Households with hard floors and short-pile carpet want those floors kept clean without pushing a machine. They need a robot vacuum cleaner that works alone, goes under beds and sofas, picks up dust, crumbs and hair, and wipes hard floors with a damp cloth. The owner empties it by hand and has no tools for daily care. It shares rooms with stairs, door sills, light furniture and pets.

It must charge on the dock that the maker already sells. This dock gives 19 V and 1 A through two sprung contacts, 64 mm apart and 40 mm behind the robot's front edge, and sends a 38 kHz infrared beacon.

The maker is an appliance factory with moulding, pressing, turning, sheet-metal and board-assembly shops. Its region also supplies castings, extrusions, thermoformed and rubber parts, springs, cut foams, motors and battery packs.

| Target or limit | Value |
|---|---|
| Yearly volume | 100,000 |
| Width and length | 370 mm at most |
| Height | 90 mm at most |
| Mass, empty | 3.0 kg at most |
| Dust | 0.5 l at least, 0.15 kg |
| Water | 0.25 l at least; no drip at rest |
| Battery | 14.4 V nominal |
| Mean power, run time | 24 W, 1.55 h |
| Charging time | 4 h at most |
| Suction | 1,000 Pa at least |
| Speed | 0.25 m/s at least |
| Door sills | 15 mm |
| Push on furniture before it notices | 6 N at most |
| Strip left beside a wall | 10 mm at most |
| Stairs | must not fall |
| Life | 600 full runs |
| Safety | IEC 60335-2-2 |
| Factory cost | US$60 at most |

# The design

**Ninety millimetres of height**

The height limit settles more than any other line. A laser turret would map rooms well, but I aim for a body of about 78 mm, and even a 15 mm turret would take it to 93 mm. It would also be among the dearest parts of a US$60 machine. I keep lanes with a gyroscope on the main board and wheel encoders instead.

Next comes where to put the dust and the water. One box behind the wheels would be simple to empty. That space is about 98 × 165 × 56 mm, or 0.9 l. The fan takes 0.1 l of it, which leaves 0.8 l for 0.75 l of contents before any wall, filter or duct. So I split them. The bin stands in the middle under a lid and lifts out upward. The tank slides out to the rear. The battery lies low at the front, where it balances fan and water.

The bin is 191 mm wide and steps over the roller and the wheel motors. Its two parts hold roughly 188 × 57 × 59 mm and 188 × 25 × 31 mm, less small corners: about 0.74 l. Filters and finger wells leave a little over 0.6 l.

**Wheels, sills and stairs**

I estimate 2.4 kg empty. With 0.31 l of water and 0.15 kg of dust that is 2.86 kg, or 28 N. If carpet drag is a quarter of the weight, each 65 mm wheel needs 3.5 N × 0.0325 m = 0.11 N m.

An in-line gearmotor beside each wheel is the obvious drive. Wheel, gearhead and motor take about 18 + 20 + 31 = 69 mm. Even with the wheel against the outer wall of its bay, the motor would cut some 18 mm into each side of the bin. I place the motor ahead of the wheel instead and join them by a gear arm 52.2 mm long. The motor's axis is also the arm's pivot. Because the arm trails, forward drive presses the wheel down.

A 370 brushed motor gives 5,600 rpm free and 0.025 N m stalled. Four spur stages of 12:34, 12:34, 12:32 and 11:29 make 56.4:1. That gives 99 rpm free and about 88 rpm under load, or 0.30 m/s. The motor bridge limits current to 0.47 A: 0.47/1.25 × 0.025 × 56.4 = 0.53 N m before losses, and I count on 0.33. At the last gear's 11.6 mm pitch radius that is 28 N. On teeth 6 mm wide of module 0.8 it makes about 20 MPa, half the yield stress of moist nylon; tooth fatigue over 930 h is to be worked out. Nylon and acetal alternate through the train, so like never runs on like.

A spring pulls each arm's horn with 8.6 N at 33.5 mm, which is 5.5 N at the wheel. Each wheel carries about 10 N with a full tank, or some 6.5 N with an empty tank and the mop pressing, so at rest on a level hard floor the body sits on a firm stop. Each newton of pull takes 0.6 N off that stop, so on carpet a hard pull can lift the body. Whether the mop's drag can too is to be worked out; if so, the springs must be weaker. Over a hollow the wheel drops 52.2 × sin 30° = 26 mm and trips a switch.

For sills, the floor clears 8 mm and a 35° ramp rises under the nose to almost 25 mm. Two skids then lift the body onto the caster. About a quarter of the weight is in front. Pushing it up the ramp with friction of 0.3 takes some 9 N, and the wheels can give 2 × 0.33/0.0325 = 20 N if they grip. They meet a square 15 mm edge at 57°, where plain rubber would need a friction of 1.6 from standstill. A run-up or the 1.7 mm deep tread must help, or the tread must be deeper.

Two drop sensors look 26 mm ahead of the caster's track. Stopping from 0.30 m/s in that length needs 1.7 m/s², or 5 N. Each 10 ms of delay takes 3 mm of it, so the controller's delay must be settled first. Two more look ahead of the wheels.

**Getting the dirt in**

The mouth is hardly wider than the 132 mm roller, so two side brushes sweep inward to it. Their tips pass the robot's flanks by about 2 mm. Bristles and rubber vanes alternate on the roller and bite 1 mm into a hard floor. A squeegee behind it stops what the roller throws back. The roller needs 0.04 N m at 1,250 rpm, or 5.2 W. A 385 motor drives it 6:1 through a toothed belt and one gear pair. The belt lets the motor lie 35.6 mm from the pulley, and a closed case keeps hair off the teeth.

Air goes through a 90 × 15 mm throat into the bin, then through mesh, HEPA filter and duct to the fan, and out by floor vents. I buy the fan complete: 14 W, 1,200 Pa, 15,000 rpm. 600 runs of 1.55 h are 930 h, or 840 million turns, so this one motor is brushless with ball bearings. The other motors are brushed, for cost. The bin seals on a 5° wedge. Its gasket is squeezed by 1.3 mm, so it rubs only over the last 15 mm of the bin's way.

Water must not run out when the robot stands. A full tank has 55 mm of head, or 0.54 kPa. Duckbill valves that open at 2 kPa hold that back, and a small air pump presses water through them as the robot drives. The mop plate floats on two springs and can rise 9 mm. Its ramp starts at 9.6 mm, above the chassis's 8 mm, so a sill that has slid under the floor meets the ramp.

**What touches the furniture**

The front half of the rim is a bumper with 4 mm of travel. Two springs hold it out with 1 N each and 1.9 N when pressed. Its microswitches trip after 1.4 to 3.0 mm. One sits far out on each side, where a glancing blow moves the rim most. Five infrared boards behind a dark window see obstacles and the dock's beacon.

**Making a hundred thousand**

A US$30,000 mould used for one year's output adds 30 cents to a robot. Thermoformed shells need cheaper tools, but every post, bearing seat and snap would become another piece to fit. I injection-mould the body in ABS, with walls mostly of 2 mm, draft and rounded inside corners. ABS also welds well ultrasonically, which closes the tank. Gear arms are glass-filled nylon, to hold the gear centres. Axles and caster stem are headed steel, springs are coiled, and foams are die-cut.

24 W × 1.55 h is 37.2 Wh. Four 2.6 Ah lithium cells in series would give 37.4 Wh at 14.4 V, with no reserve for ageing. If 600 runs cost a fifth of the capacity, the pack needs 37.2/0.8 = 46.5 Wh when new. So I take 3.3 Ah cells, which give 47.5 Wh in the same size, at a higher price. I buy them as a pack with its protection board. A fuse and a main switch follow it.

**Leads, assembly and service**

Every unit has its own keyed socket on the main board, which lies over the battery. Leads from the rear pass a fork and a covered channel beside the bin. Leads to the bumper and the swinging arms have slack.

Gear arms, roller drive, bumper and tank are built aside. The chassis takes the caster's fork from below, and sensors, brush motors, duct and fan from above. The arms drop into half-bearings and the housings close over them. Then come springs, bumper, main board, bin and top shell, which is held by six screws from below. Battery, roller, guard and brushes go in from underneath, and the tank last.

The owner opens lid, tank and roller guard by hand, so daily care needs no tool. Each brush has one screw and the battery door two, so the pack stays behind a tool.

**Against the brief**

- Volume: met for moulding. Two shifts, or 4,000 h, leave 144 s a shot, and 2 mm of ABS needs under a minute. The assembly line is still to be planned.
- Width and length: met, 330 mm, or about 334 mm over the bristles.
- Height: met, 78.6 mm at the tank button's ridge.
- Mass: 2.4 kg is an estimate, to be weighed.
- Dust: met, over 0.6 l net.
- Water: about 0.31 l by estimate; the drip at rest is to be tested.
- Battery voltage: met, 14.4 V.
- Power and run time: to be tested, on carpet and on hard floors. With every drive at its rated load, fan, roller, wheels and brushes take 14 + 5.2 + 2.2 + 0.9 = 22 W before motor losses, so at full speed carpet takes more than 24 W. The controller knows carpet by the roller's current. There it slows the roller, and the fan as far as 1,000 Pa allows, until the mean is 24 W. At 1,000 Pa the fan takes about 14 × (1,000/1,200)^1.5 = 10.7 W. Wheels, brushes and boards take some 4.1 + 3 + 1.8 = 8.9 W with their losses. That leaves 4.4 W for the roller, or about 500 rpm if half is lost, and less if leakage calls for more fan. The loss of pick-up is to be tested. If it is too great, the buyer must be asked for more power on carpet.
- Dock contacts: met, 64 mm apart and 40 mm behind the front edge.
- Charging: 3.3 Ah at 1 A is 3.3 h, plus the slow end of the charge, which may take 0.7 h; to be tested. If it takes longer, the charge must stop sooner. At 0.85 A it would be 3.9 h before that end, so I set the current as high as the dock's 19 W allow: about 1 A at the full pack's 16.8 V, if a tenth is lost.
- Suction: the fan is rated at 1,200 Pa; leakage is to be tested.
- Speed: 0.30 m/s by calculation; to be tested on carpet.
- Sills: the shape passes 15 mm; grip is to be tested, above all with worn tyres.
- Push: the springs take 3.8 N; switches and friction are to be tested.
- Strip beside a wall: the bristles reach past the flank; pick-up is to be tested. Facing a wall, they end about 4 mm behind the rim's foremost point and miss the middle.
- Stairs: to be tested. No sensor looks backward, so the robot may reverse only over floor that it has just crossed.
- Life: to be tested. If the cells lose a fifth, they keep 3.3 × 14.4 × 0.8 = 38 Wh, only 2% more than a run takes, so their ageing is to be tested above all. If they lose more, the pack needs larger cells. The brushed motors' 930 h are not shown either; any that wear out sooner must become brushless. All else, and IEC 60335-2-2: to be tested.
- Cost: not costed yet; parts and labour must be added up before release. Brushed motors, the gyroscope, moulded-in fastenings and standard bought parts serve it.

One more weakness stays open: the roller's head does not float, so its bite changes with the carpet. If carpet trials fail for that, the head must be hung to float.

design.py (build123d, millimetres) builds the pieces and their assembly, and ends with product, the parts list, where each made piece names the folder of its shop programs. Its other words: bodies: what moves as one, the first standing still; joins: how the copies of a body hold; joints: a tree, each at 0 in the pose drawn; stops: copies that meet at the end of a range; couples: gears, screws, belts and cables; followers: pushed along until they touch; rolls: how it runs on the floor; springs: their two ends; cables: drawn only; order: each copy with the way it comes from, and how far; show: about six seconds of the product at work; along: threaded on before the wire is fixed; yearly: how many are made in a year; spec: the ratings, loads, sizes and flows of such a product; drives: what moves each axis; tools: tool points with their payload. Part 1 of 4:

FILE: design.py
"""Robot floor vacuum, 330 x 330 x 78. The front is toward -y, so the robot's left is +x."""
import functools
import math

from build123d import *


# Mouldings and their screws
WALL = 2
DRAFT, BORE_DRAFT, SHUT_OFF = 0.7, 0.55, 4  # the last where one half of a mould shuts on the other
CORNER, THIN_CORNER = 1, 0.7  # radii of inside corners, half the wall
SIDES, HANDS = (1, -1), ("left", "right")
PILOT, CLEAR, BOSS_D = 2.3, 3.2, 5.6  # tapping screw 2.9
SMALL_PILOT, SMALL_PILOT_L, SMALL_CLEAR, SMALL_BOSS_D = 1.75, 6.5, 2.4, 4.4  # tapping screw 2.2
TOWER_D, TOWER_BORE = 9.4, 6.2  # hollow tower with a screw at its top
GATE_ROOM, GATE_ROOM_W = 0.7, 12  # room for the stub of a gate
PIN_D = 2  # ISO 2338 pins of gears and hinges

# Body: four flat arcs and four corners, with a shoulder that falls to the edge
HALF_WIDTH, HALF_LENGTH = 161, 163
FLANK_R, CORNER_R = 300, 120
CREST_Z, EDGE_Z = 78.2, 70
FLOOR_Z, SPLIT_Z = 8, 30  # underside and seam of the chassis
SKIRT = 20  # 45 degree skirt round the underside
INSIDE_Z = FLOOR_Z + WALL
FRONT_LIP_Z = 24.6  # the chassis ends under the bumper's rim
RIB_T, FLOOR_RIB_H, SHELL_RIB_Z = 1.1, 7, 58
FLOOR_RIBS, SHELL_RIBS = [(84, 68, 84, 126), (84, 72, 150, 72), (75.5, 90, 150, 90), (75.5, 112, 150, 112)], [(83, 100), (84, 118)]
CASE_SCREWS, CASE_SCREW_Z = [(84, -116), (105, -70), (108, 100)], 50
WIRE_X, WIRE_FORK, FORK_GAP = 100.2, (78, 46), 2  # channel between bin well and wheel bay, and the fork that leads into it

# Panel, lid and power button
PANEL_INSET, PANEL_REAR, PANEL_REAR_R, PANEL_CORNER_R = 24, 51.5, 900, 44
LEDGE = 4
DECK_Z, PANEL_Z = 74, 76.5
PANEL_SCREWS, CUP_Z = [(116, -62), (50, -115), (19, 45.8), (74, 43.4)], 69
LID_W, LID_L, LID_Y, LID_R, LID_GAP = 200, 96, -8.5, 20, 0.5
PAD_W, PAD_L, PAD_Y, PAD_R = 44, 20, -4, 7
SEAT_Z = 71.9  # it stops the lid when the latch is pushed
HINGE_X, HINGE_Y, HINGE_Z, HINGE_PIN_L = 55, 48.5, 71, 20
NECK_R, NECK_T, NECK_W, KNUCKLE_W = 11.5, 4, 18, 12  # gooseneck
NECK_X, NECK_FOOT, STOP_R, PIN_RUN = HINGE_X - KNUCKLE_W / 2, 316, 9.8, 17
LID_SWING = 101
LATCH_Y, LATCH_Z, LATCH_W, LATCH_T, LATCH_H, LATCH_GRIP = -53.8, 70.5, 10, 5, 20, 2.5
BUTTON_Y, BUTTON_W, BUTTON_Z = -94, 38, 77
WIFI_X, LAMP_X = 37, 30
KEY_BOARD_Z, KEY_BOARD_W, KEY_BOARD_L = 63, 86, 26  # its upper face
KEY_BOARD_SCREW = (26, BUTTON_Y - 8)
TACT_H, BUTTON_FLANGE_Z, BUTTON_ROCK = 4.3, 72.5, 1.2  # pressed at its edge, the button rocks on the far side of its flange

# Bumper
GAP_Y, BUMPER_END = -8.5, -13
BUMPER_TRAVEL, BUMPER_SWING = 4, 1.08
LIP_Z, BEAD_Z, RIM_TOP, RIM_NOSE_Z = 66.5, 46.3, 42, 32
RIM_Z, FLANGE, LAP_INSET = 25, 6.2, 6
TAB_X, TAB_Y, TAB_W, TAB_RIB, POST_D = 56, -126, 16, (1.6, 7), 5.6  # ribbed, slotted tabs on their posts
FINGER_X, FINGER_Z, FINGER_Y = (152, 154.5), (27.5, 33.5), (-26, -1)  # a finger at each end runs between chassis and top shell
BUMP_SPRING_Y, BUMP_SPRING_Z, BUMP_SPRING_D, BUMP_SPRING_L, BUMP_WIRE = -119, 35, 6, 20, 0.45
BUMP_SWITCH_X, BUMP_SWITCH_Y, BUMP_SWITCH_Z = 127.5, -66, 29  # far out, where a swing moves the struck side most
RIM_SCREW_ANGLES, RIM_SCREW_INSET, RIM_SCREW_Z = (-76.5, -18.5, 18.5, 76.5), 10, 55
EYE_ANGLES, EYE_INSET, EYE_Z = (-66, -30, 0, 30, 66), 12.5, 61  # infrared boards
EYE_W, EYE_L, EYE_HOLE_Y, EYE_SOCKET_Y = 28, 17, 4, -5.4
OPTIC_X, OPTIC_W, SHADE_W, SHADE_Y, SHADE_H = 7.1, 6.8, 23.6, (-2.2, 11.4), 11.4  # emitter and receiver, each in its own cell of a shade

# Rear tank
TANK_Y, TANK_FRONT_W, TANK_REAR_W, TANK_R = 65, 159, 172, 38
SHELF_Z, STEP_Y, WELD_Z = 56.5, 127, 66
TANK_WALL, TANK_PLAY, TANK_FOOT_Z = 1.8, 0.5, 19.5
DIRECTOR_H, DIRECTOR_ANGLE, DIRECTOR_TIP = 0.4, 90, 0.06  # energy director of the cover's ultrasonic weld
RUNNER_X, RUNNER_Y, RUNNER_Z = 86.2, (131, 143), (30.3, 33)  # runners in the seam of the body keep the tank down
RELEASE_W, RELEASE_REAR_W, RELEASE_END, RELEASE_R = 59, 53, 90, 7
RIDGE_W, RIDGE_L, RIDGE_Y, RIDGE_Z = 28, 8, 83, 78.6
RELEASE_STOP_Z, RELEASE_TRAVEL, RELEASE_Y, LUG_Y = 74.5, 2.4, 73, 75
GUIDE_AT, GUIDE_D = (18, 70.4), 4.2
HOOK_W, HOOK_Z, HOOK_RISE, HOOK_RAMP, RELEASE_SPRING_D, RELEASE_WIRE = 14, 66, 1.8, 25, 7, 0.55
FILL_AT, FILL_D = (55, 106), 12
DRIP_AT, DRIP_D = (18, 145), 5
AIR_AT, AIR_PIPE_Z, MEMBRANE_D = (62, 82), 73.5, 8  # the pump's air enters here and presses the water out
PUMP_D, PUMP_TOP, NOZZLE_D = 18, 50, 4
MOP_Y, MOP_Z, MOP_T, MOP_RAMP, MOP_RISE, MOP_DROP = 127.8, 3, 2.2, 9, 9, 1  # floating plate
MOP_STEM, MOP_STEM_D, MOP_STEM_Z, MOP_SPRING_D, MOP_SPRING_L, MOP_WIRE = (35, 142.5), 11, 38, 9, 20, 0.55
TAPES, TAPE = [(-56, 145), (0, 150), (56, 145)], (25, 10, 1)

# Bin and air path
BIN_W, BIN_FRONT, BIN_REAR, BIN_R, BIN_WALL = 191, -54, 32.5, 16, 1.3
BIN_TOP, BIN_STEP_Y, BIN_STEP_Z, BIN_LEAD = 70.4, -27.6, 38.3, (3, 6)
NOOK_X, NOOK_Y, NOOK_Z = 81.5, -17, 48  # the bin's front corners bridge the wheel motors
THROAT_W, THROAT_Y, THROAT_L = 90, -39.2, 15
PORT_W, PORT_Z, PORT_H = 80, 37.5, 35
SEAL_Y, SEAL_LEAN, SEAL_GAP = 32.1, 5, 2.7  # the port's seal is a wedge, which grips only over the last 15 mm of the bin's way
FILTER_W, FILTER_T, MESH_T, FILTER_GAP = 96, 10, 2.5, 1.35
CATCH_Y, CATCH_X, CATCH_Z, CATCH_W, CATCH_TAB = (BIN_FRONT + BIN_REAR) / 2, BIN_W / 2 - 5, BIN_TOP - 9, 10, 4
DUCT_W, DUCT_Y, DUCT_STEP_Y, DUCT_TOP, DUCT_Z = 96, 36, 50, 62, 21
DUCT_SCREW, DUCT_FOOT_Z = (46, 68), INSIDE_Z + 1
FAN_Y, FAN_D, FAN_H, FAN_INLET = 88, 70, 28, 30
FAN_Z, FAN_EAR_R, FAN_EAR_ANGLE, FAN_EAR_Z = DUCT_Z + 2, 41, 10, 10
SNOUT_L, SNOUT_Y, SNOUT_Z = 48, (9, 30), (5, 27)
BAFFLE, BAFFLE_T, BAFFLE_Z = (-76, -46, 86, 121.5), 1.4, SHELF_Z - TANK_PLAY - WALL - 0.3
VENTS, VENT_PITCH, VENT_W = 7, 4.3, 2.6

# Drive wheels
TRACK, WHEEL_D, WHEEL_W, TYRE_T, TREAD_BLOCKS = 230, 65, 18, 4, 18
STAGES, SHIFT = [(0.5, 12, 34), (0.5, 12, 34), (0.6, 12, 32), (0.8, 11, 29)], 0.3  # module, pinion and wheel: 56.4 to 1, greased
PINION_Z, GEAR_Z = [(3.2, 8.2), (8, 15.5), (8.6, 12.8), (2.3, 8.8)], [(5.4, 8), (12.8, 15.4), (8.8, 12.4), (2.4, 8.4)]  # where each stage's teeth lie in the arm
STATIONS = [sum(module * (pinion + wheel) / 2 for module, pinion, wheel in STAGES[:k]) for k in range(len(STAGES) + 1)]
ARM_L, AXLE_Y, AXLE_Z = STATIONS[-1], 20, WHEEL_D / 2
PIVOT_Y = AXLE_Y - ARM_L  # the arms trail, so that driving presses the wheels down
ARM_X, ARM_R, ARM_DEPTH, ARM_DROP = 125, 15, 16, 30
ARM_SCREWS = [(x, s * 12.3) for x in (17, 42.5) for s in SIDES]
SLEEVE_D, TRUNNION_D = 27.4, 10
AXLE_D, AXLE_END_D, AXLE_FROM, AXLE_STEP, AXLE_TO = 4, 3.6, -18.5, -8.5, 19.5
HORN_R, HORN_W, HORN_T, LOBE_AT, LOBE_D = 33.5, 8, 3, (4, 26.4), 5
HORN_X, HOOK_POST_Y = ARM_X + ARM_DEPTH - HORN_T / 2, AXLE_Y + 24
BAY_X, BAY_Y = (102, 147.6), (PIVOT_Y - 18.2, AXLE_Y + 37)
LOW_HOOD_Z, HOOD_Z = 50.5, 69
HOUSING_SCREWS = [(119, BAY_Y[1] + 4.5), (110, BAY_Y[0] - 4.5), (130, BAY_Y[0] - 4.5)]
HOOKS_Y = (PIVOT_Y + 0.8, HOOK_POST_Y + 5.3)  # inside the spring's hooks: in the horn's eye and behind the post
WHEEL_WIRE, WHEEL_SPRING_D, WHEEL_SPRING_L = 0.8, 7.5, HOOKS_Y[1] - HOOKS_Y[0]
MOTOR_D, MOTOR_L, MOTOR_HOLES = 24.4, 30.8, 17  # 370 can motor, two M3

# Subminiature microswitch 12.8 x 6.5 x 5.8. From its holes, the lever's tip stands 9.2 out, trips between 8.0 and 6.4, and lies on the case at 5.3
SWITCH_T, SWITCH_HOLES, SWITCH_PRESSED = 5.8, 6.5, 5.4
LEVER_PIVOT, LEVER_L, LEVER_W, LEVER_ANGLE, LEVER_SWING = (-5.4, 5.6), 11.8, 3.6, 17, 19.3
DROP_SWITCH_X = 134

# Caster
CASTER_Y, TRAIL, CASTER_D, CASTER_W = -126, 6, 18, 12
CASTER_WELL_D, CASTER_ROOF_Z, STEM_TOP, STEM_D, FORK_Z = 32, 27, 38.2, 4, 19.5
NOSE_Y, NOSE_ANGLE = -135, 35  # a flat ramp under the nose lifts the body onto a threshold, and two skids carry it on to the caster
SKID_X, SKID = 18.2, [(NOSE_Y - 1, 8.8), (NOSE_Y + 7.3, 3), (CASTER_Y + 2.5, 3), (CASTER_Y + 11, 8.8)]

# Side brushes: two tufts each, swept back, whose tips reach 2 beyond the bumper's flanks
TUFT_X, TUFT_TIP_Y, TUFTS, TUFT_TIP_W = 95, -161, 2, 5.3
BRUSH_X, BRUSH_Y, TUFT_ROOT, TUFT_Z, TUFT_DROOP, TUFT_D, TUFT_SEAT = 108, -104, 9, 6.6, 14, 2.4, 7
DISH_D, GEARBOX_Z, GEARBOX_D, GEARBOX_H, GEARBOX_HOLES = 38, 20, 25, 37, 17  # upright 25 mm gearmotor, two M3
BRUSH_SQUARE, BRUSH_SEAT_Z = 4.4, 9

# Roller and its drive
ROLLER_Y, ROLLER_D, ROLLER_L, ROLLER_BITE = -49.5, 34, 132, 1  # bristles and vanes bend by the bite on a hard floor
ROLLER_Z = ROLLER_D / 2 - ROLLER_BITE
CORE_D, CORE_SQUARE, STRIP_NECK, STRIP_FOOT, STRIP_FOOT_R = 19, 7, 2, 4, (5.8, 7.8)  # the strips' feet lie in T-slots
CHANNEL_X, CHANNEL_W, CHANNEL_TOP = (-74, 70), 37, 36.2
CAP_X, CAP_W, CAP_L, PEG, PEG_DEPTH = -69.5, 12, 8, 4, 4
DRIVE_X, DRIVE_DEPTH, DRIVE_R, GEAR_CASE_D = 72.3, 17.6, 13.2, 19.8
ROLLER_MODULE, ROLLER_PINION, ROLLER_GEAR = 0.5, 10, 30
BELT_PITCH, BELT_TEETH, BELT_W, BELT_Z, BELT_SPAN = 2, 60, 6, 10, 35.635  # round-tooth 2 mm belt, 120 long, on fixed centres
SMALL_PULLEY, LARGE_PULLEY = 16, 32
MESH_ANGLE, BELT_ANGLE = 150, 135
DRIVE_EARS, SHORT_EAR = [(77, -35.5, 26), (84, -100.8, 40)], 9
GUARD_X, GUARD_Y, GUARD_Z, GUARD_RAMP = (-92, 98.5), (ROLLER_Y - 26.5, ROLLER_Y + 31), 5.5, 7
GUARD_HOOKS, GUARD_HOOK_W, GUARD_TOE = (ROLLER_Y - 13.5, ROLLER_Y + 5.5), 6, 2.2
CLIP_X, CLIP_Y, CLIP_W, CLIP_T, CLIP_TOP, CLIP_BARB = (-90.2, -85.2), -56, 21, 1.3, 21, 0.9  # folded finger latch of the guard, about 6 N
SQUEEGEE_Y, SQUEEGEE_T, SQUEEGEE_HEAD = ROLLER_Y + 20.5, 1.2, (3.6, 1.2)
ROLLER_MOTOR_D, ROLLER_MOTOR_L, ROLLER_MOTOR_HOLES = 27.7, 37.8, 16  # 385 can motor, two M2.5

# Battery, boards and sensors
PACK_L, PACK_W, PACK_H, PACK_Y = 132, 37, 19, -88.7  # four 18650 cells, two by two
PACK_ROOF_Z, DOOR_X, DOOR_SCREWS = 32, (-80, 67), [(72, -81.5), (-85, -81.5)]
PACK_PLUG_X, PACK_PLUG, PACK_PLUG_Z = -74, (10, 7), (17, 26, 37)  # the socket sits in the bay's roof beside the pack, with its mouth toward the door
BOARD_Z, BOARD_T = 44, 1.6
BOARD_OUTLINE = [(-60, -137), (60, -137), (76, -126), (76, -99), (25, -99), (25, -62), (-66, -62), (-66, -99), (-76, -99), (-76, -126)]
BOARD_SCREWS = [(-43.5, -119), (43.5, -119), (-48, -81), (18, -83)]
SOCKET_SERIES = {"VH": (3.96, 11), "EH": (2.5, 6), "PH": (2, 6), "ZH": (1.5, 5), "SH": (1, 4.3)}  # pitch and height of the JST sockets
SOCKETS = {  # place, turn, poles and series of each keyed socket on the main board; every unit has its own, with one wire to a pole
    "battery": (-60.5, -89, 90, 3, "VH"), "switch": (-32, -67.5, 0, 2, "VH"), "pads": (-31, -132, 0, 2, "PH"), "fan": (-47, -66.5, 0, 4, "PH"),
    "left wheel": (48, -103.5, 0, 5, "PH"), "right wheel": (-61.5, -72.5, 90, 5, "PH"), "roller": (20.5, -68.5, 90, 2, "PH"),
    "pump": (36, -103.4, 0, 2, "EH"), "keys": (-14, -66.5, 0, 6, "ZH"),
    **{f"eye {k + 1}": (9.5 * (k - 2), -132.5, 0, 4, "SH") for k in range(len(EYE_ANGLES))},
    **{f"{hand} {name}": (s * x, *rest) for s, hand in zip(SIDES, HANDS) for name, (x, *rest) in {
        "brush": (71.5, -104.8, 90, 2, "PH"), "side cliff": (71.5, -114, 90, 3, "ZH"), "bump": (71.5, -122.2, 90, 2, "ZH"),
        "front cliff": (46, -132.5, 0, 3, "ZH"), "drop": (60, -103.5, 0, 2, "ZH")}.items()}}
CLIFF_SENSORS, CLIFF_W, CLIFF_T, CLIFF_Z, CLIFF_H = [(30, -146), (121, -79)], 14, 7, 18.5, 8  # the front pair looks 26 ahead of the caster's track
CLIFF_SEAT_Z, CLIFF_GRIP = 24.5, 2
CONTACT_AT, CONTACT_W, CONTACT_L, CONTACT_T, CONTACT_LEG, CONTACT_FOLD = (32, -127), 16, 14, 0.5, 5, 4
ROCKER_AT, ROCKER_CUT, ROCKER_WELL, ROCKER_Z = (-66, 70), (13.5, 8.5), (22, 18), 12.5


def polar(radius, angle, about=(0, 0)):
    return about[0] + radius * math.cos(math.radians(angle)), about[1] + radius * math.sin(math.radians(angle))


def pairs(*points):
    """Each point on the left and on the right."""
    return [(s * x, y) for x, y in points for s in SIDES]


def hanging(along, up):
    """The y and z of a point of a gear arm, with the wheel hanging."""
    return polar(up, 90 - ARM_DROP, polar(along, -ARM_DROP, (PIVOT_Y, AXLE_Z)))


HORN_STOP_Y = PIVOT_Y + HORN_W / 2 / math.cos(math.radians(ARM_DROP)) + (LOW_HOOD_Z - AXLE_Z) * math.tan(math.radians(ARM_DROP))
DROP_SWITCH_Y = hanging(*LOBE_AT)[0] + LOBE_D / 2 + SWITCH_PRESSED
BUMP_SWITCH_SCREWS = pairs((BUMP_SWITCH_X - SWITCH_HOLES / 2, BUMP_SWITCH_Y))
PULLEY_AT = polar(ROLLER_MODULE * (ROLLER_PINION + ROLLER_GEAR) / 2, MESH_ANGLE)
ROLLER_MOTOR_AT = polar(BELT_SPAN, BELT_ANGLE, PULLEY_AT)
DRIVE_SCREWS = [*(polar(DRIVE_R + 0.4, BELT_ANGLE + s * 90, polar(BELT_SPAN / 2, BELT_ANGLE, PULLEY_AT)) for s in SIDES), polar(DRIVE_R + 0.4, 100, ROLLER_MOTOR_AT)]
FAN_SCREWS = [polar(s * FAN_EAR_R, FAN_EAR_ANGLE, (0, FAN_Y)) for s in SIDES]
GEARBOX_SCREWS = pairs(*((BRUSH_X + s * GEARBOX_HOLES / 2, BRUSH_Y) for s in SIDES))
SLOPE = math.tan(math.radians(DRAFT))


# Sketches. A plan gives its outline at any inset, so that walls and drafts stay true arcs and lines.
def disc(at, d):
    return lambda inset: Wire.make_circle(d / 2 - inset, Plane((*at, 0)))


def discs(points, d):
    return [disc(at, d) for at in points]


def poly(points, radii=0):
    """A polygon, anticlockwise, with a corner radius for all corners or for each."""
    corners = [Vector(*p) for p in points]
    radii = radii if isinstance(radii, (list, tuple)) else [radii] * len(corners)

    def outline(inset):
        turns = []
        for before, at, after, radius in zip(corners[-1:] + corners, corners, corners[1:] + corners, radii):
            a, b = (at - before).normalized(), (after - at).normalized()
            na, nb, hand = Vector(-a.Y, a.X), Vector(-b.Y, b.X), math.copysign(1, a.cross(b).Z)
            mitre = (na + nb) / (1 + na.dot(nb))
            r = hand * max(radius - hand * inset, 0.3) if radius else 0
            centre = at + mitre * (inset + r)
            turns.append((centre - na * r, centre - mitre.normalized() * r, centre - nb * r, radius))
        edges = []
        for (start, middle, end, radius), following in zip(turns, turns[1:] + turns):
            edges += [Edge.make_three_point_arc(start, middle, end)] if radius else []
            edges.append(Edge.make_line(end, following[0]))
        return Wire(edges)
    return outline


def rect(x0, x1, y0, y1, radii=0):
    (x0, x1), (y0, y1) = sorted((x0, x1)), sorted((y0, y1))
    return poly([(x0, y0), (x1, y0), (x1, y1), (x0, y1)], radii)


def patch(at, width, length, radii=0):
    return rect(at[0] - width / 2, at[0] + width / 2, at[1] - length / 2, at[1] + length / 2, radii)


def slot(a, b, d):
    way = math.degrees(math.atan2(b[1] - a[1], b[0] - a[0]))

    def outline(inset):
        near, far = ([polar(d / 2 - inset, way + turn + k, end) for k in (-90, 0, 90)] for end, turn in ((a, 180), (b, 0)))
        return Wire([Edge.make_three_point_arc(*near), Edge.make_line(near[2], far[0]), Edge.make_three_point_arc(*far), Edge.make_line(far[2], near[0])])
    return outline


def oval_arcs(half_width, side_r, front, rear, y=0):
    """Centre, radius and angles of eight tangent arcs. front, rear: distance, flank radius, corner radius."""
    side, ends = Vector(half_width - side_r, 0), []
    for reach, flank, corner in (front, rear):
        end = Vector(0, reach - flank)
        a, b, span = side_r - corner, flank - corner, (end - side).length
        along, way = (a * a - b * b + span * span) / (2 * span), (end - side).normalized()
        centre = side + way * along + Vector(-way.Y, way.X) * math.sqrt(a * a - along * along)
        ends.append((end.Y, flank, centre.X, centre.Y, corner, *(math.degrees(math.atan2(v.Y, v.X)) for v in (centre - side, centre - end))))
    (fy, ff, fcx, fcy, fr, fa, fb), (ry, rf, rcx, rcy, rr, ra, rb) = ends
    return [((0, y - fy), ff, fb - 180, -fb), ((fcx, y - fcy), fr, -fb, -fa), ((side.X, y), side_r, -fa, ra), ((rcx, y + rcy), rr, ra, rb),
            ((0, y + ry), rf, rb, 180 - rb), ((-rcx, y + rcy), rr, 180 - rb, 180 - ra), ((-side.X, y), side_r, 180 - ra, 180 + fa), ((-fcx, y - fcy), fr, 180 + fa, 180 + fb)]


def arc_points(arcs, inset):
    return [[Vector(polar(radius - inset, angle, centre)) for angle in (a, (a + b) / 2, b)] for centre, radius, a, b in arcs]


def oval(arcs):
    return lambda inset: Wire([Edge.make_three_point_arc(*points) for points in arc_points(arcs, inset)])


BODY_END = (HALF_LENGTH, FLANK_R, CORNER_R)
BODY_ARCS = oval_arcs(HALF_WIDTH, FLANK_R, BODY_END, BODY_END)
PANEL_ARCS = oval_arcs(HALF_WIDTH - PANEL_INSET, FLANK_R - PANEL_INSET, [v - PANEL_INSET for v in BODY_END], (PANEL_REAR, PANEL_REAR_R, PANEL_CORNER_R))
BODY, PANEL = oval(BODY_ARCS), oval(PANEL_ARCS)
PANEL_GATE = rect(HALF_WIDTH - PANEL_INSET, HALF_WIDTH - PANEL_INSET + GATE_ROOM + 0.3, -GATE_ROOM_W / 2, GATE_ROOM_W / 2)
LID = oval(oval_arcs(LID_W / 2, 600, *[(LID_L / 2, 2000, LID_R)] * 2, LID_Y))
BUTTON = oval(oval_arcs(BUTTON_W / 2, 60, *[(BUTTON_W / 2, 60, 12)] * 2, BUTTON_Y))
TANK = poly([(-TANK_FRONT_W / 2, TANK_Y), (TANK_FRONT_W / 2, TANK_Y), (TANK_REAR_W / 2, HALF_LENGTH + 8), (-TANK_REAR_W / 2, HALF_LENGTH + 8)], [TANK_R, TANK_R, 0, 0])
RELEASE = poly([(-RELEASE_W / 2, TANK_Y), (RELEASE_W / 2, TANK_Y), (RELEASE_REAR_W / 2, RELEASE_END), (-RELEASE_REAR_W / 2, RELEASE_END)], [0, 0, RELEASE_R, RELEASE_R])
DRY_POCKET = rect(-RELEASE_W / 2 - 3, RELEASE_W / 2 + 3, TANK_Y - 10, RELEASE_END + 3, 4)
WELL = rect(-BIN_W / 2 - 1, BIN_W / 2 + 1, BIN_FRONT - 1, BIN_REAR + 1, BIN_R + 1)
BIN_HALF = [(8, BIN_FRONT + 5.5), (13, BIN_FRONT), (BIN_W / 2, BIN_FRONT), (BIN_W / 2, CATCH_Y - 16), (CATCH_X, CATCH_Y - 11), (CATCH_X, CATCH_Y + 11), (BIN_W / 2, CATCH_Y + 16),
            (BIN_W / 2, BIN_REAR)]  # notched for the lid's latch and for the catches of its cover
BIN_RADII = [1, 4, BIN_R, 4, 1, 1, 4, BIN_R]
BIN = poly(BIN_HALF + [(-x, y) for x, y in BIN_HALF[::-1]], BIN_RADII + BIN_RADII[::-1])
THROAT = patch((0, THROAT_Y), THROAT_W, THROAT_L, 2)
LOW_WELL_HALF = [(NOOK_X + WALL + 0.6, BIN_STEP_Y - WALL - 0.2), (NOOK_X + WALL + 0.6, NOOK_Y - WALL - 0.6), (BIN_W / 2 + 3, NOOK_Y - WALL - 0.6), (BIN_W / 2 + 3, BIN_REAR + 3)]
LOW_WELL_RADII = [WALL + 1.5, 1.5, WALL + 1.5, BIN_R + 3]
LOW_WELL = poly(LOW_WELL_HALF + [(-x, y) for x, y in LOW_WELL_HALF[::-1]], LOW_WELL_RADII + LOW_WELL_RADII[::-1])
DUCT_HALF = [(DUCT_W / 2, DUCT_Y), (DUCT_W / 2, DUCT_STEP_Y + 4), (18, FAN_Y + 24)]
DUCT = poly(DUCT_HALF + [(-x, y) for x, y in DUCT_HALF[::-1]], [0, 0, 20, 20, 0, 0])
ARM = slot((0, 0), (ARM_L, 0), 2 * ARM_R)
DOOR = rect(*DOOR_X, PACK_Y - PACK_W / 2 - 0.5, PACK_Y + PACK_W / 2 + 0.5, 1.5)
FRONT = functools.partial(rect, -200, 200, -200)  # all that lies ahead of a given y


def on_rim(angle, inset):
    """The place behind the front outline where it faces that far from straight ahead; its +y looks out."""
    centre, radius, *_ = next(arc for arc in BODY_ARCS if arc[2] <= abs(angle) - 90 <= arc[3])
    x, y = polar(radius - inset, abs(angle) - 90, centre)
    return Location((math.copysign(x, angle), y), 180 + angle)


RIM_SCREWS = [tuple(on_rim(angle, RIM_SCREW_INSET).position)[:2] for angle in RIM_SCREW_ANGLES]
EYE_SCREWS = [tuple(on_rim(angle, EYE_INSET - EYE_HOLE_Y).position)[:2] for angle in EYE_ANGLES]


# Features
def lofted(plan, levels, on=Plane.XY):
    """A solid through a plan at (height, inset) levels."""
    return Solid.make_loft([plan(inset).moved(on.location * Pos(Z=z)) for z, inset in sorted(levels)], ruled=True)


def drafted(plan, start, end, inset=0, draft=DRAFT, on=Plane.XY):
    """A plan drawn from one height to another; it narrows on the way, or widens if the draft is negative."""
    return lofted(plan, [(start, inset), (end, inset + abs(end - start) * math.tan(math.radians(draft)))], on)


def prism(plan, start, end, inset=0, on=Plane.XY):
    return drafted(plan, start, end, inset, 0, on)


def pad(plans, start, end, inset=0, draft=DRAFT, on=Plane.XY, within=None, mode=Mode.ADD):
    solids = [drafted(plan, start, end, inset, draft, on) for plan in (plans if isinstance(plans, list) else [plans])]
    add([solid & within for solid in solids] if within else solids, mode=mode)


pocket = functools.partial(pad, mode=Mode.SUBTRACT)


def holes(points, d, mouth, end, lead=0.3, on=Plane.XY, draft=0):
    """Plain holes with a lead-in chamfer, or a countersink, at the mouth; deep ones taper."""
    bottom = (end, abs(end - mouth) * math.tan(math.radians(draft)))
    levels = [(mouth, -lead), (mouth + math.copysign(lead, end - mouth), 0), bottom] if lead else [(mouth, 0), bottom]
    add([lofted(disc(at, d), levels, on) for at in points], mode=Mode.SUBTRACT)


def corners(solid, inside, where):
    """The inside or the outside corners of a solid, at which its faces turn by more than 50 degrees; where chooses them by their middles."""
    sides = {}
    for face in solid.faces():
        for edge in face.edges().filter_by(lambda edge: edge.length > 0.01 and where(edge @ 0.5)):
            sides.setdefault(edge, []).append((face.normal_at(edge @ 0.5), edge % 0.5))
    turns = {edge: near[0][0].cross(near[1][0]).dot(near[0][1]) for edge, near in sides.items() if len(near) == 2 and near[0][0].get_angle(near[1][0]) > 50}
    return [edge for edge, turn in turns.items() if (turn < 0) == inside]


def rounded(solid, radius, where=lambda at: True, inside=False):
    return solid.fillet(radius, corners(solid, inside, where))


def blend(piece, radius, where=lambda at: True):
    """Rounds inside corners of the piece that is being built."""
    fillet(corners(piece.part, True, where), radius)


def level(*heights):
    return lambda at: any(abs(at.Z - z) < 0.01 for z in heights)


def flared(plan, top, floor, inset, radius):
    """A drafted solid that runs out into its floor with a radius."""
    sole = prism(plan, floor, floor + math.copysign(0.4, floor - top), inset - abs(top - floor) * SLOPE - radius - 0.2)
    return rounded(drafted(plan, top, floor, inset, -DRAFT) + sole, radius, level(floor), True)


def footed(plans, top, floor, inset=0, radius=CORNER, within=None):
    solids = [flared(plan, top, floor, inset, radius) for plan in (plans if isinstance(plans, list) else [plans])]
    add([solid & within for solid in solids] if within else solids)


def fence(plan, top, floor, thick, radius):
    """A wall on the inside of a plan, with a radius on both sides of its foot."""
    return flared(plan, top, floor, 0, radius) - rounded(drafted(plan, top, floor, thick), radius, level(floor))


def hollow(plans, floor, mouth, inset=0, radius=CORNER):
    """Drafted pockets with a radius round their floor."""
    add([rounded(drafted(plan, floor, mouth, inset, -DRAFT), radius, level(floor)) for plan in (plans if isinstance(plans, list) else [plans])], mode=Mode.SUBTRACT)


def rib(plan, top, foot, thick=WALL):
    """A wall that stands on the inside of a plan and is thicker at its foot."""
    return drafted(plan, top, foot, 0, -DRAFT) - drafted(plan, top, foot, thick)


def posts(points, top, floor=INSIDE_Z):
    """Screw posts on a floor; tall ones are cored from below."""
    footed(discs(points, BOSS_D), top, floor, radius=THIN_CORNER)
    holes(points, PILOT, top, max(top - 9, floor))
    if top - floor > 14:
        pocket(discs(points, 3), top - 10.5, floor - WALL, draft=-DRAFT)


def tower_bores(points, top, foot):
    """Hollows out towers: the screw goes in from below, and a socket on top takes the other piece's boss."""
    pocket(discs(points, TOWER_BORE), top - WALL, foot - WALL, draft=-DRAFT)
    holes(points, BOSS_D + 0.3, top + 1.5, top, 0.5)
    holes(points, CLEAR, top, top - WALL, 0)


def switch_pins(points, seat):
    add([lofted(disc(at, 1.95), [(seat - 1, 0), (seat + 4.7, 0.05), (seat + 5, 0.3)]) for at in points])


def gear_face(module, teeth, shift, turn=0):
    """Involute teeth, 20 degrees, with 0.1 module of thinning; a tooth points along +x before the turn."""
    pitch, angle = module * teeth / 2, math.radians(20)
    base, tip, root = pitch * math.cos(angle), pitch + module * (1 + shift), pitch - module * (1.25 - shift)
    involute = lambda a: math.tan(a) - a
    half = lambda r: math.degrees((math.pi / 2 + 2 * shift * math.tan(angle) - 0.1) / teeth + involute(angle) - involute(math.acos(min(base / r, 1))))
    radii = [max(base, root), (max(base, root) + tip) / 2, tip]
    edges = []
    for k in range(teeth):
        at, step = turn + k * 360 / teeth, 360 / teeth
        up, down = [polar(r, at - half(r)) for r in radii], [polar(r, at + half(r)) for r in radii[::-1]]
        feet = polar(root, at - half(root)), polar(root, at + half(root)), polar(root, at + step - half(root))
        edges += [Edge.make_three_point_arc(*up), Edge.make_line(up[2], down[0]), Edge.make_three_point_arc(*down), Edge.make_line(feet[1], feet[2])]
        edges += [Edge.make_line(feet[0], up[0]), Edge.make_line(down[2], feet[1])] if base > root else []
    return Face(Wire(edges))


def toothed(face, start, end):
    extrude(Pos(Z=start) * face, amount=end - start, dir=(0, 0, 1))


# The skin, from which top shell, bumper and tank are cut
@functools.cache
def sky():
    """All that lies above the shoulder, which is lofted from the panel's outline to beyond the body's."""
    sections = []
    for t in (0, 0.6, 1.2):
        z = CREST_Z - (CREST_Z - EDGE_Z) * (0.2 * t + 0.8 * t * t)
        arcs = [[a + (b - a) * t + Vector(0, 0, z) for a, b in zip(inner, outer)] for inner, outer in zip(arc_points(PANEL_ARCS, -1), arc_points(BODY_ARCS, 0))]
        sections.append(Wire([Edge.make_three_point_arc(*arc) for arc in arcs]))
    return prism(patch((0, 0), 400, 400), z + 0.2, 95) - Solid.make_loft(sections[::-1])


@functools.cache
def skin(inset=0, drop=0, foot=SPLIT_Z):
    return drafted(BODY, foot, 82, inset - (EDGE_Z - foot) * SLOPE) - Pos(Z=-drop) * sky()


def under_nose(lift):
    return prism(patch((0, 0), 400, 200), lift, -50, on=Plane((0, NOSE_Y, FLOOR_Z), (1, 0, 0), (0, *polar(1, 90 - NOSE_ANGLE))))


def bowl(lift=0, top=SPLIT_Z):
    """The chassis's outside, or the same shape further in."""
    inset = lift - (EDGE_Z - SPLIT_Z) * SLOPE
    return lofted(BODY, [(FLOOR_Z + lift, SKIRT + 0.4 * lift), (FLOOR_Z + SKIRT + 1.4 * lift - inset, inset), (top, inset)]) - under_nose(lift)


def tank_block(inset, top=82, foot=0):
    """The tank's stepped room, before the body's outline trims it."""
    step = drafted(rect(-120, 120, 0, STEP_Y), SHELF_Z + inset, -5, -inset, -DRAFT)
    return drafted(TANK, top, foot, inset - (top - WELD_Z) * SLOPE) - step


# Chassis and covers
def wheel_bay(side):
    return rect(side * BAY_X[0], side * BAY_X[1], *BAY_Y, [4, 4, 6, 6])


def saddles(side):
    """Bores for the gear arm's sleeve and trunnion; chassis and wheel housing each have half."""
    for x, d in ((BAY_X[0] + 1, SLEEVE_D), (BAY_X[1] - 1, TRUNNION_D)):
        pocket(disc((PIVOT_Y, AXLE_Z), d + 0.3), side * x - 2, side * x + 2, draft=0, on=Plane.YZ)


def cliff_plans(width):
    return [patch(at, width, CLIFF_T) for at in pairs(*CLIFF_SENSORS)]


def finger_cup(inset):
    """The room in which a finger reaches the guard's latch."""
    return drafted(rect(CLIP_X[0] - 9, CLIP_X[0] + 1, CLIP_Y - 5.5, CLIP_Y + 5.5), 16 - inset, FLOOR_Z - inset / 2, inset, -DRAFT)


def channel(inset):
    """The roller channel, with a ramp along its front upper edge."""
    plan = rect(*CHANNEL_X, ROLLER_Y - CHANNEL_W / 2, ROLLER_Y + CHANNEL_W / 2)
    top, front = CHANNEL_TOP - WALL - inset, ROLLER_Y - CHANNEL_W / 2 + inset
    ramp = poly([(front - 1, top - 10.5 + 0.6 * inset), (front + 10.5 - 0.6 * inset, top + 1), (front - 1, top + 1)])
    return drafted(plan, top, FLOOR_Z - inset / 2, inset + 0.2, -DRAFT) - prism(ramp, -100, 100, on=Plane.YZ)


def make_chassis():
    """Floor with every seat and well"""
    inside, clip = bowl(WALL, 60), bowl(1, 60)
    cap_pocket = rect(CAP_X - CAP_L - 4.8, CHANNEL_X[0] + 1, ROLLER_Y - CAP_W / 2 - 0.1, ROLLER_Y + CAP_W / 2 + 0.1)
    rocker_well, tabs, cliffs = patch(ROCKER_AT, *ROCKER_WELL, 3), pairs((TAB_X, TAB_Y)), cliff_plans(CLIFF_W + 2)
    brushes, door_ears = pairs((BRUSH_X, BRUSH_Y)), [slot((x - math.copysign(10, x), y), (x, y), 9.4) for x, y in DOOR_SCREWS]
    with BuildPart() as chassis:
        add(bowl())
        add(inside, mode=Mode.SUBTRACT)
        add(prism(FRONT(GAP_Y), 0, 40) - prism(BODY, -1, FRONT_LIP_Z, 4.4), mode=Mode.SUBTRACT)
        # wheel bays, caster well, brush dishes and drop sensor pockets, which run out into floor and skirt
        pad([wheel_bay(side) for side in SIDES], AXLE_Z, FLOOR_Z, draft=-DRAFT, within=clip)
        pad(disc((0, CASTER_Y), CASTER_WELL_D), CASTER_ROOF_Z + WALL, FLOOR_Z, -WALL, -DRAFT, within=clip)
        pad(discs(brushes, DISH_D), GEARBOX_Z, FLOOR_Z, -WALL, -DRAFT, within=clip)
        blend(chassis, CORNER, lambda at: at.Z < FRONT_LIP_Z - 1)
        pad(cliffs, CLIFF_SEAT_Z, FLOOR_Z, -1.6, -DRAFT, within=clip)
        lip = lofted(BODY, [(SPLIT_Z - 4, 1.2), (SPLIT_Z, 1.2), (SPLIT_Z + 0.01, 1.7), (SPLIT_Z + 2.5, 1.8)]) - drafted(BODY, SPLIT_Z + 3, SPLIT_Z - 5, 3)
        add((lip & clip) - prism(FRONT(GAP_Y + 5), 0, 40) - prism(TANK, 0, 40, -3.5))
        # recess for the tank
        footed(rect(-TANK_REAR_W / 2 - 1, TANK_REAR_W / 2 + 1, STEP_Y - 2, 170), SPLIT_Z, INSIDE_Z, within=clip)
        add(tank_block(-TANK_PLAY, 40), mode=Mode.SUBTRACT)
        # rooms of the wheels
        for side in SIDES:
            front = poly([(side * x, y) for x, y in ((100, -70), (150, -70), (150, PIVOT_Y - 11), (ARM_X + 14, PIVOT_Y - 11), (ARM_X + 8, PIVOT_Y + 5), (100, PIVOT_Y + 5))][::side])
            floor = [prism(plan, 0, 30) - inside for plan in (front, rect(side * (ARM_X + 1), side * 150, AXLE_Y + ARM_R + 3, 70))]
            add(drafted(wheel_bay(side), AXLE_Z, 0, WALL) - floor, mode=Mode.SUBTRACT)
            saddles(side)
            pad(rect(side * (BAY_X[1] - 1), side * HALF_WIDTH, GAP_Y + 0.5, GAP_Y + 2), FINGER_Z[0] - 0.3, FLOOR_Z, draft=-DRAFT, within=clip)  # the bumper's finger lies on this
        # bin well, roller channel and battery bay
        lead_in = lofted(LOW_WELL, [(CHANNEL_TOP - 2.2, WALL + 0.1), (CHANNEL_TOP + 0.2, WALL - 0.9)])
        add(fence(LOW_WELL, CHANNEL_TOP, INSIDE_Z, WALL, CORNER) - lead_in - drafted(patch((0, BIN_REAR), DUCT_W + 1, 20), 0, 40, 0.1, -DRAFT))
        add(channel(-WALL))
        pad(cap_pocket, ROLLER_Z + CAP_W / 2 + WALL, INSIDE_Z - 1, -WALL, -DRAFT)
        footed(DOOR, PACK_ROOF_Z, INSIDE_Z, -1.8)
        pad(door_ears, INSIDE_Z + WALL, INSIDE_Z - 1, -1.8, 0)
        footed(disc((0, CASTER_Y), 8.4), STEM_TOP - 0.2, CASTER_ROOF_Z + WALL)
        footed(rocker_well, ROCKER_Z + WALL, INSIDE_Z, -WALL)
        for side in SIDES:
            pad(poly(SKID, [0, 4, 4, 0]), 0, side * 30, draft=0, on=Plane.YZ, within=drafted(patch((side * SKID_X, CASTER_Y), 1.9, 40), INSIDE_Z, 0))
        add(finger_cup(-1.5) - prism(rect(CLIP_X[0] - 0.5, 0, -200, 0), 0, 40))
        # pump's socket and the forks that hold the rear leads
        add(fence(disc(AIR_AT, PUMP_D + 3.6), INSIDE_Z + 14, INSIDE_Z, 1.5, THIN_CORNER))
        pad([patch((x, y + s * (FORK_GAP + 1.4) / 2), 5, 1.2) for x, y in pairs(WIRE_FORK) for s in SIDES], INSIDE_Z + 10, INSIDE_Z - 1, draft=-BORE_DRAFT)
        # air duct's locating rib and the exhaust's baffle box
        add(rib(lambda inset: DUCT(inset + WALL + 0.2), INSIDE_Z + 3.5, INSIDE_Z - 1, 1.2))
        add(fence(rect(*BAFFLE, 3), BAFFLE_Z, INSIDE_Z, BAFFLE_T, THIN_CORNER))
        pocket(rect(BAFFLE[1] - 3, BAFFLE[1] + 3, FAN_Y + SNOUT_Y[0], FAN_Y + SNOUT_Y[1]), FAN_Z + SNOUT_Z[0] - 0.3, 60, -0.3, -DRAFT)
        ribs = [patch((s * (x0 + x1) / 2, (y0 + y1) / 2), max(x1 - x0, RIB_T), max(y1 - y0, RIB_T)) for x0, y0, x1, y1 in FLOOR_RIBS for s in SIDES]
        pad(ribs, INSIDE_Z + FLOOR_RIB_H, INSIDE_Z - 1, draft=-DRAFT, within=clip)
        # bumper's spring troughs and switch seats
        for x, y in pairs((TAB_X, BUMP_SPRING_Y + BUMP_SPRING_L)):
            pad(rect(x - 4.7, x + 4.7, y - 9.5, y + 1.5), BOARD_Z - 2, PACK_ROOF_Z - 1, draft=-DRAFT)
            pocket(rect(x - 3.2, x + 3.2, y - 16, y), PACK_ROOF_Z, BOARD_Z, draft=-DRAFT)
        pad([patch(at, 9.6, 2.6) for at in pairs((BUMP_SWITCH_X, BUMP_SWITCH_Y))], BUMP_SWITCH_Z, FLOOR_Z, draft=-DRAFT, within=clip)
        pad(discs(BUMP_SWITCH_SCREWS, SMALL_BOSS_D), BUMP_SWITCH_Z, FLOOR_Z, draft=-DRAFT, within=clip)
        holes(BUMP_SWITCH_SCREWS, 1.6, BUMP_SWITCH_Z, BUMP_SWITCH_Z - 5.5, 0.2)
        switch_pins(pairs((BUMP_SWITCH_X + SWITCH_HOLES / 2, BUMP_SWITCH_Y)), BUMP_SWITCH_Z)
        # screw posts
        webs = [slot(at, (at[0] + math.copysign(5, at[0]), at[1] + (BRUSH_Y - at[1]) / 5), 3.4) for at in (*pairs(CASE_SCREWS[0]), DRIVE_EARS[1][:2])]
        pad(webs, GEARBOX_Z - 0.5, INSIDE_Z - 1, draft=-DRAFT)  # to the brush dishes
        footed(discs(pairs(*CASE_SCREWS), TOWER_D), CASE_SCREW_Z + 1.5, INSIDE_Z)
        tower_bores(pairs(*CASE_SCREWS), CASE_SCREW_Z, INSIDE_Z - 1)
        pad([patch((x, y - math.copysign(3.2, y)), 4.6, 4) for x, y in pairs(*HOUSING_SCREWS)], AXLE_Z, INSIDE_Z - 1, draft=-DRAFT, within=clip)  # webs to the bays
        posts(pairs(*HOUSING_SCREWS), AXLE_Z)
        posts(BOARD_SCREWS[:2], BOARD_Z)
        posts(BOARD_SCREWS[2:], BOARD_Z, PACK_ROOF_Z)
        posts(FAN_SCREWS, FAN_Z + FAN_EAR_Z)
        posts(pairs(DUCT_SCREW), DUCT_Z - WALL)
        gussets = [rect(x - 0.7, x + 0.7, y, PACK_Y - PACK_W / 2 - 1.5) for x, y in tabs]  # lead a knock on the bumper into the battery bay
        for plans in ([patch(at, 8.4, 1.6) for at in tabs], gussets):
            pad(plans, RIM_Z - 0.2, INSIDE_Z - 1, draft=-DRAFT)
        posts(tabs, RIM_Z + WALL + 0.3)
        holes(tabs, PILOT, RIM_Z, RIM_Z - 7.2, 0)
        for x, y, z in DRIVE_EARS:
            posts([(x, y)], z)
        pad([slot((x, y), (x - math.copysign(2, x), y), BOSS_D) for x, y in DOOR_SCREWS], 20, INSIDE_Z, draft=-DRAFT)
        holes(DOOR_SCREWS, PILOT, INSIDE_Z, 21)
        pocket(disc((0, 0), GATE_ROOM_W), INSIDE_Z, INSIDE_Z - GATE_ROOM, draft=45)  # under the bin's gate
        # openings from below
        add(rounded(channel(0), CORNER, lambda at: at.Z > INSIDE_Z), mode=Mode.SUBTRACT)
        pocket(THROAT, CHANNEL_TOP, CHANNEL_TOP - 4, draft=-DRAFT)
        pocket(cap_pocket, ROLLER_Z + CAP_W / 2 + 0.1, FLOOR_Z, draft=-DRAFT)
        pocket(patch((CHANNEL_X[1] + 1, ROLLER_Y), 4, 8), ROLLER_Z + 4, FLOOR_Z, draft=-DRAFT)
        pocket(rect(DRIVE_X - 0.2, GUARD_X[1] + 0.2, *(y - s * (GUARD_HOOK_W / 2 + 0.3) for y, s in zip(GUARD_HOOKS, SIDES))), FLOOR_Z, INSIDE_Z, draft=0)
        pocket(rect(CLIP_X[0] - 0.2, CLIP_X[1] + 0.3, CLIP_Y - CLIP_W / 2 - 0.3, CLIP_Y + CLIP_W / 2 + 0.3), FLOOR_Z, INSIDE_Z, draft=0)
        add(finger_cup(0), mode=Mode.SUBTRACT)
        hollow(DOOR, PACK_ROOF_Z - WALL, FLOOR_Z, 0.2, 0.8)
        pocket(door_ears, FLOOR_Z, INSIDE_Z, draft=0)
        pad(rect(-PACK_L / 2 - 2.4, -PACK_L / 2 - 0.5, PACK_Y - PACK_W / 2 - 1, PACK_Y - 7), PACK_ROOF_Z - 1, INSIDE_Z + 1)  # keeps the pack off its plug
        pocket(patch((PACK_PLUG_X, PACK_Y), *PACK_PLUG[::-1]), PACK_ROOF_Z - WALL - 1, PACK_ROOF_Z + 1, -0.1, 0)
        hollow(disc((0, CASTER_Y), CASTER_WELL_D), CASTER_ROOF_Z, FLOOR_Z)
        holes([(0, CASTER_Y)], STEM_D + 0.2, STEM_TOP - 0.2, CASTER_ROOF_Z)
        hollow(discs(brushes, DISH_D), GEARBOX_Z - WALL, FLOOR_Z)
        holes(brushes, 10.2, GEARBOX_Z, GEARBOX_Z - WALL)
        holes(GEARBOX_SCREWS, CLEAR, GEARBOX_Z, GEARBOX_Z - WALL, 0)
        pocket(cliff_plans(CLIFF_W), CLIFF_SEAT_Z - CLIFF_GRIP, CLIFF_SEAT_Z, -0.1, -DRAFT)
        pocket(cliffs, CLIFF_SEAT_Z - CLIFF_GRIP, FLOOR_Z - 1, -0.1, -DRAFT)
        hollow(rocker_well, ROCKER_Z, FLOOR_Z)
        pocket(patch(ROCKER_AT, *ROCKER_CUT), ROCKER_Z, ROCKER_Z + WALL, draft=0)
        vents = [patch(((BAFFLE[0] + BAFFLE[1]) / 2, BAFFLE[2] + 4.5 + k * VENT_PITCH), 23, VENT_W, 1) for k in range(VENTS)]
        leg_slots = [patch((x + s * (CONTACT_W - CONTACT_T) / 2, y), 1.6, CONTACT_LEG + 0.3) for x, y in pairs(CONTACT_AT) for s in SIDES]
        pocket([*vents, *leg_slots], FLOOR_Z, INSIDE_Z, draft=0)
    return chassis.part


def neck_window(side):
    """Where a gooseneck's knuckle crosses the trough of its pin"""
    return patch((side * HINGE_X, HINGE_Y), KNUCKLE_W + 0.9, 6)

def make_top_shell():
    under, clip = DECK_Z - WALL, skin(1, 1.1)
    deck = prism(PANEL, 20, 90)
    cups, key_screws = pairs(*PANEL_SCREWS), pairs(KEY_BOARD_SCREW)
    with BuildPart() as shell:
        add(skin())
        tongue = drafted(FRONT(GAP_Y + WALL), 20, 90, 0.3, -DRAFT) - skin(LAP_INSET + WALL, 6, SPLIT_Z - 2)  # laps under the bumper's ends, with room for their swing
        room = skin(WALL, 2.2, SPLIT_Z - 1) - tongue - tank_block(-TANK_PLAY - WALL)
        add(rounded(room, CORNER, lambda at: at.Y > 0 and SPLIT_Z < at.Z < CREST_Z), mode=Mode.SUBTRACT)
        add(rounded(tank_block(-TANK_PLAY), CORNER, lambda at: level(SHELF_Z - TANK_PLAY)(at) and at.Y < STEP_Y - 2), mode=Mode.SUBTRACT)
        pad(PANEL, under, 77, -2.3, -DRAFT)
        add(lofted(PANEL, [(DECK_Z, -0.3), (PANEL_Z - 0.3, -0.4), (79, -4.2)]), mode=Mode.SUBTRACT)
        pocket(PANEL_GATE, PANEL_Z - 0.8, under, draft=-SHUT_OFF)  # beside the panel's gate
        add(prism(FRONT(GAP_Y), 20, 90) - (skin(LAP_INSET, 4, SPLIT_Z - 2) - prism(PANEL, DECK_Z, 90, -3)) - prism(PANEL, 20, DECK_Z), mode=Mode.SUBTRACT)
        add(prism(FRONT(BUMPER_END + 0.2), 20, 90) - deck, mode=Mode.SUBTRACT)
        for side in SIDES:  # ribs that keep the bumper's fingers down and stop them
            pad(rect(side * (BAY_X[1] + 1.2), side * (HALF_WIDTH - 4), GAP_Y + 0.1, GAP_Y + 1.2), FINGER_Z[1], CREST_Z, draft=-BORE_DRAFT, within=clip)
            pocket(rect(side * BAY_X[1], side * (HALF_WIDTH - 2.8), GAP_Y - 1, GAP_Y + 4), FINGER_Z[1] + 0.3, 20, draft=-DRAFT)
            pocket(rect(side * BAY_X[1], side * HALF_WIDTH, BUMPER_END - 1, GAP_Y), FINGER_Z[1] + 5.5, 20, draft=0)
        # lid seat, collar of the bin well and latch socket
        pad(LID, SEAT_Z - WALL, under + 1, -3.2, 0)
        pad(WELL, CHANNEL_TOP + 1.5, SEAT_Z - 1, -WALL, -DRAFT)
        pocket(LID, SEAT_Z, DECK_Z + 1, -LID_GAP, 0)
        pocket(WELL, SEAT_Z, CHANNEL_TOP, 0.1, -DRAFT)
        add(lofted(WELL, [(SEAT_Z - 1.3, 0.2), (SEAT_Z + 0.1, -0.8)]), mode=Mode.SUBTRACT)  # lead-in for the bin
        pocket(patch((0, BIN_REAR), PORT_W + 11, 11.6, 1), SEAT_Z + 1, SEAT_Z - WALL - 1, draft=-DRAFT)  # its port's wedge passes here
        pocket([rect(s * (DRIVE_X - 1.5), s * BAY_X[0], BIN_FRONT - 6, NOOK_Y) for s in SIDES], NOOK_Z + 1, CHANNEL_TOP, draft=-DRAFT)
        pocket(patch((0, BIN_REAR + 3), 2 * (NECK_X + NECK_W) + 3, 8), SEAT_Z - WALL, CHANNEL_TOP, draft=-DRAFT)
        socket, niche = patch((0, LATCH_Y), LATCH_W, LATCH_T), patch((0, LATCH_Y), LATCH_W + 2.4, LATCH_T + 0.4)
        pad(rect(-LATCH_W / 2 - 3, LATCH_W / 2 + 3, LATCH_Y - LATCH_T / 2 - 2.2, BIN_FRONT - 2), CHANNEL_TOP + 1.5, SEAT_Z - 1, draft=-BORE_DRAFT)
        pocket(niche, LATCH_Z - LATCH_GRIP, CHANNEL_TOP, draft=-BORE_DRAFT)
        pad(socket, LATCH_Z - LATCH_GRIP, LATCH_Z, -1.7, -DRAFT)
        pocket(niche, LATCH_Z, SEAT_Z + 1, draft=-DRAFT)
        pocket(socket, LATCH_Z - LATCH_GRIP, LATCH_Z, -0.1, -DRAFT)
        # troughs along which the hinge pins slide in, and the cheeks that stop the open lid
        open_foot, knuckle_end = NECK_FOOT - LID_SWING, NECK_X + KNUCKLE_W + 0.4
        toe, heel = (polar(NECK_T / 2 - KNUCKLE_W * SLOPE, open_foot - 90, polar(along, open_foot, (HINGE_Y, HINGE_Z))) for along in (10.6, 7.9))
        cheek = poly([toe, heel, (HINGE_Y, heel[1]), (HINGE_Y, under + 1), (toe[0] - 0.1, under + 1)])
        for side in SIDES:
            trough = rect(side * (HINGE_X - HINGE_PIN_L / 2 - PIN_RUN), side * (HINGE_X + HINGE_PIN_L / 2), HINGE_Y - PIN_D / 2 + 0.1, HINGE_Y + PIN_D / 2 - 0.1)
            pad(trough, HINGE_Z - 3, under + 1, -1.7, -DRAFT)
            pad(cheek, 0, side * 80, draft=0, on=Plane.YZ, within=drafted(rect(side * (knuckle_end - 1), side * (knuckle_end + 3.6), 30, 60), DECK_Z, 60))
            pad(patch((side * (knuckle_end + 2), HINGE_Y + 11), 1.3, 18), HINGE_Z - 2.8, CREST_Z, draft=-DRAFT, within=clip - tank_block(-TANK_PLAY - 1) - prism(PANEL, under + 1, 90, -1.3))
            pocket(rect(side * (NECK_X - 0.4), side * knuckle_end, BIN_REAR, HINGE_Y + 3.4), DECK_Z, 60, draft=-DRAFT)
            pocket(rect(side * NECK_X, side * (NECK_X + NECK_W + 0.4), BIN_REAR, toe[0] - 0.3), DECK_Z, 60, draft=-DRAFT)
            pocket(neck_window(side), DECK_Z, 60, draft=-SHUT_OFF)
            pocket(trough, HINGE_Z - PIN_D / 2 - 0.05, DECK_Z + 1, -0.17, -DRAFT)
        # power button's pocket and guide, lamp holes
        button_stop = BUTTON_FLANGE_Z - BUTTON_ROCK
        pad(BUTTON, button_stop - WALL, under + 1, -4, 0)
        pad(disc((0, BUTTON_Y), 7.6), KEY_BOARD_Z + TACT_H + 1.2, under - 2, draft=-DRAFT)
        pocket(BUTTON, button_stop, DECK_Z, -2, 0)
        holes([(0, BUTTON_Y)], 4.3, button_stop, 60)
        holes([(WIFI_X, BUTTON_Y), *pairs((LAMP_X, BUTTON_Y))], 3.3, DECK_Z, under, 0)
        holes([(WIFI_X, BUTTON_Y)], 6 + 2 * GATE_ROOM, DECK_Z, DECK_Z - 1, 0)
        # ribs, screw bosses and cups
        ribs = [rect(x, math.copysign(HALF_WIDTH, x), y - RIB_T / 2, y + RIB_T / 2) for x, y in pairs(*SHELL_RIBS)]
        pad(ribs, SHELL_RIB_Z, CREST_Z, draft=-BORE_DRAFT, within=clip)
        footed(discs(pairs(*CASE_SCREWS[:2]), BOSS_D), CASE_SCREW_Z, under, radius=THIN_CORNER)
        pad(discs(pairs(CASE_SCREWS[2]), BOSS_D), CASE_SCREW_Z, CREST_Z, draft=-DRAFT, within=clip)
        holes(pairs(*CASE_SCREWS), PILOT + 0.1, CASE_SCREW_Z, under - 1, draft=BORE_DRAFT)
        pad(discs(pairs((DROP_SWITCH_X - 0.8, DROP_SWITCH_Y - 2)), 3), LOW_HOOD_Z + SWITCH_T + 0.1, under + 1, draft=-DRAFT)  # keep the drop switches on their pins
        pad(discs(key_screws, BOSS_D), KEY_BOARD_Z, under + 1, draft=-DRAFT)
        holes(key_screws, PILOT, KEY_BOARD_Z, under)
        pad(discs(cups, 8), CUP_Z - 1.6, under + 1, draft=-DRAFT)
        holes(cups, SMALL_BOSS_D + 0.4, DECK_Z, CUP_Z)
        holes(cups, SMALL_CLEAR, CUP_Z, CUP_Z - WALL, 0)
        # the tank's hook catches behind this notch
        bevel = TANK_Y - TANK_PLAY - 1.2
        notch = poly([(TANK_Y - 5, SHELF_Z - 5), (TANK_Y + 1, SHELF_Z - 5), polar(3, HOOK_RAMP, (bevel, HOOK_Z + 0.3)), (bevel, HOOK_Z + 0.3), (TANK_Y - 5, HOOK_Z + 0.3)])
        pocket(notch, -HOOK_W, HOOK_W, draft=0, on=Plane.YZ, within=drafted(patch((0, TANK_Y), HOOK_W + 2, 20), HOOK_Z + 2, SHELF_Z - 6, 0, -SHUT_OFF))
        # slots for the tank's runners, and the hole for the pump's seal
        pocket(rect(-RUNNER_X - 0.4, RUNNER_X + 0.4, RUNNER_Y[0] - 1, 170), RUNNER_Z[1] + 0.3, 20, draft=-DRAFT)
        holes([AIR_AT], 13.4, SHELF_Z - TANK_PLAY - WALL, SHELF_Z, 0.5)
    return shell.part


def make_panel():
    bosses = pairs(*PANEL_SCREWS)
    with BuildPart() as panel:
        add(lofted(PANEL, [(DECK_Z, LEDGE), (DECK_Z + 0.6, LEDGE), (PANEL_Z, LEDGE + 1.6)]))
        add(lofted(PANEL, [(DECK_Z, 0), (PANEL_Z - 0.4, 0), (PANEL_Z, 0.4)]) - prism(FRONT(GAP_Y), 70, 80))
        for plan, gap in ((LID, LID_GAP), (BUTTON, 0.3)):
            add(lofted(plan, [(DECK_Z, -gap), (PANEL_Z - 0.6, -gap), (PANEL_Z, -gap - 0.6)]), mode=Mode.SUBTRACT)
        holes([(WIFI_X, BUTTON_Y)], 4.2, DECK_Z, PANEL_Z)
        holes(pairs((LAMP_X, BUTTON_Y)), 1.6, DECK_Z, PANEL_Z, 0)
        pad(discs(bosses, SMALL_BOSS_D), CUP_Z, DECK_Z, draft=-DRAFT)
        holes(bosses, SMALL_PILOT, CUP_Z, DECK_Z + 0.7)
        # lugs that keep the hinge pins down and in
        keepers = [(HINGE_X + s * (HINGE_PIN_L / 2 - 1.6), HINGE_Y - 0.2) for s in SIDES]
        pad([patch(at, 3, 1.5) for at in pairs(*keepers)], DECK_Z, HINGE_Z + PIN_D / 2 + 0.1)
        pad([patch(at, 3, 1.5) for at in pairs((HINGE_X - HINGE_PIN_L / 2 - 1.8, HINGE_Y - 0.2))], DECK_Z, HINGE_Z - 0.7)
        pad([patch(at, 3, 1.4) for at in pairs((HINGE_X - HINGE_PIN_L / 2, HINGE_Y - 0.2))], DECK_Z, HINGE_Z + PIN_D / 2 + 0.2)
    return panel.part


def gooseneck(inset):
    axis, inner, outer, half = (HINGE_Y, HINGE_Z), NECK_R + inset, NECK_R + NECK_T - inset, NECK_T / 2 - inset
    foot, start, eye = NECK_FOOT, 160, 2.6 - inset
    at = lambda radius, side: polar(radius, foot + side * math.degrees(math.asin(half / radius)), axis)
    return Wire([Edge.make_three_point_arc(polar(outer, start, axis), polar(outer, 220, axis), at(outer, 1)), Edge.make_line(at(outer, 1), at(eye, 1)),
                 Edge.make_three_point_arc(at(eye, 1), polar(eye, foot - 180, axis), at(eye, -1)), Edge.make_line(at(eye, -1), at(inner, -1)),
                 Edge.make_three_point_arc(at(inner, -1), polar(inner, 220, axis), polar(inner, start, axis)), Edge.make_line(polar(inner, start, axis), polar(outer, start, axis))])
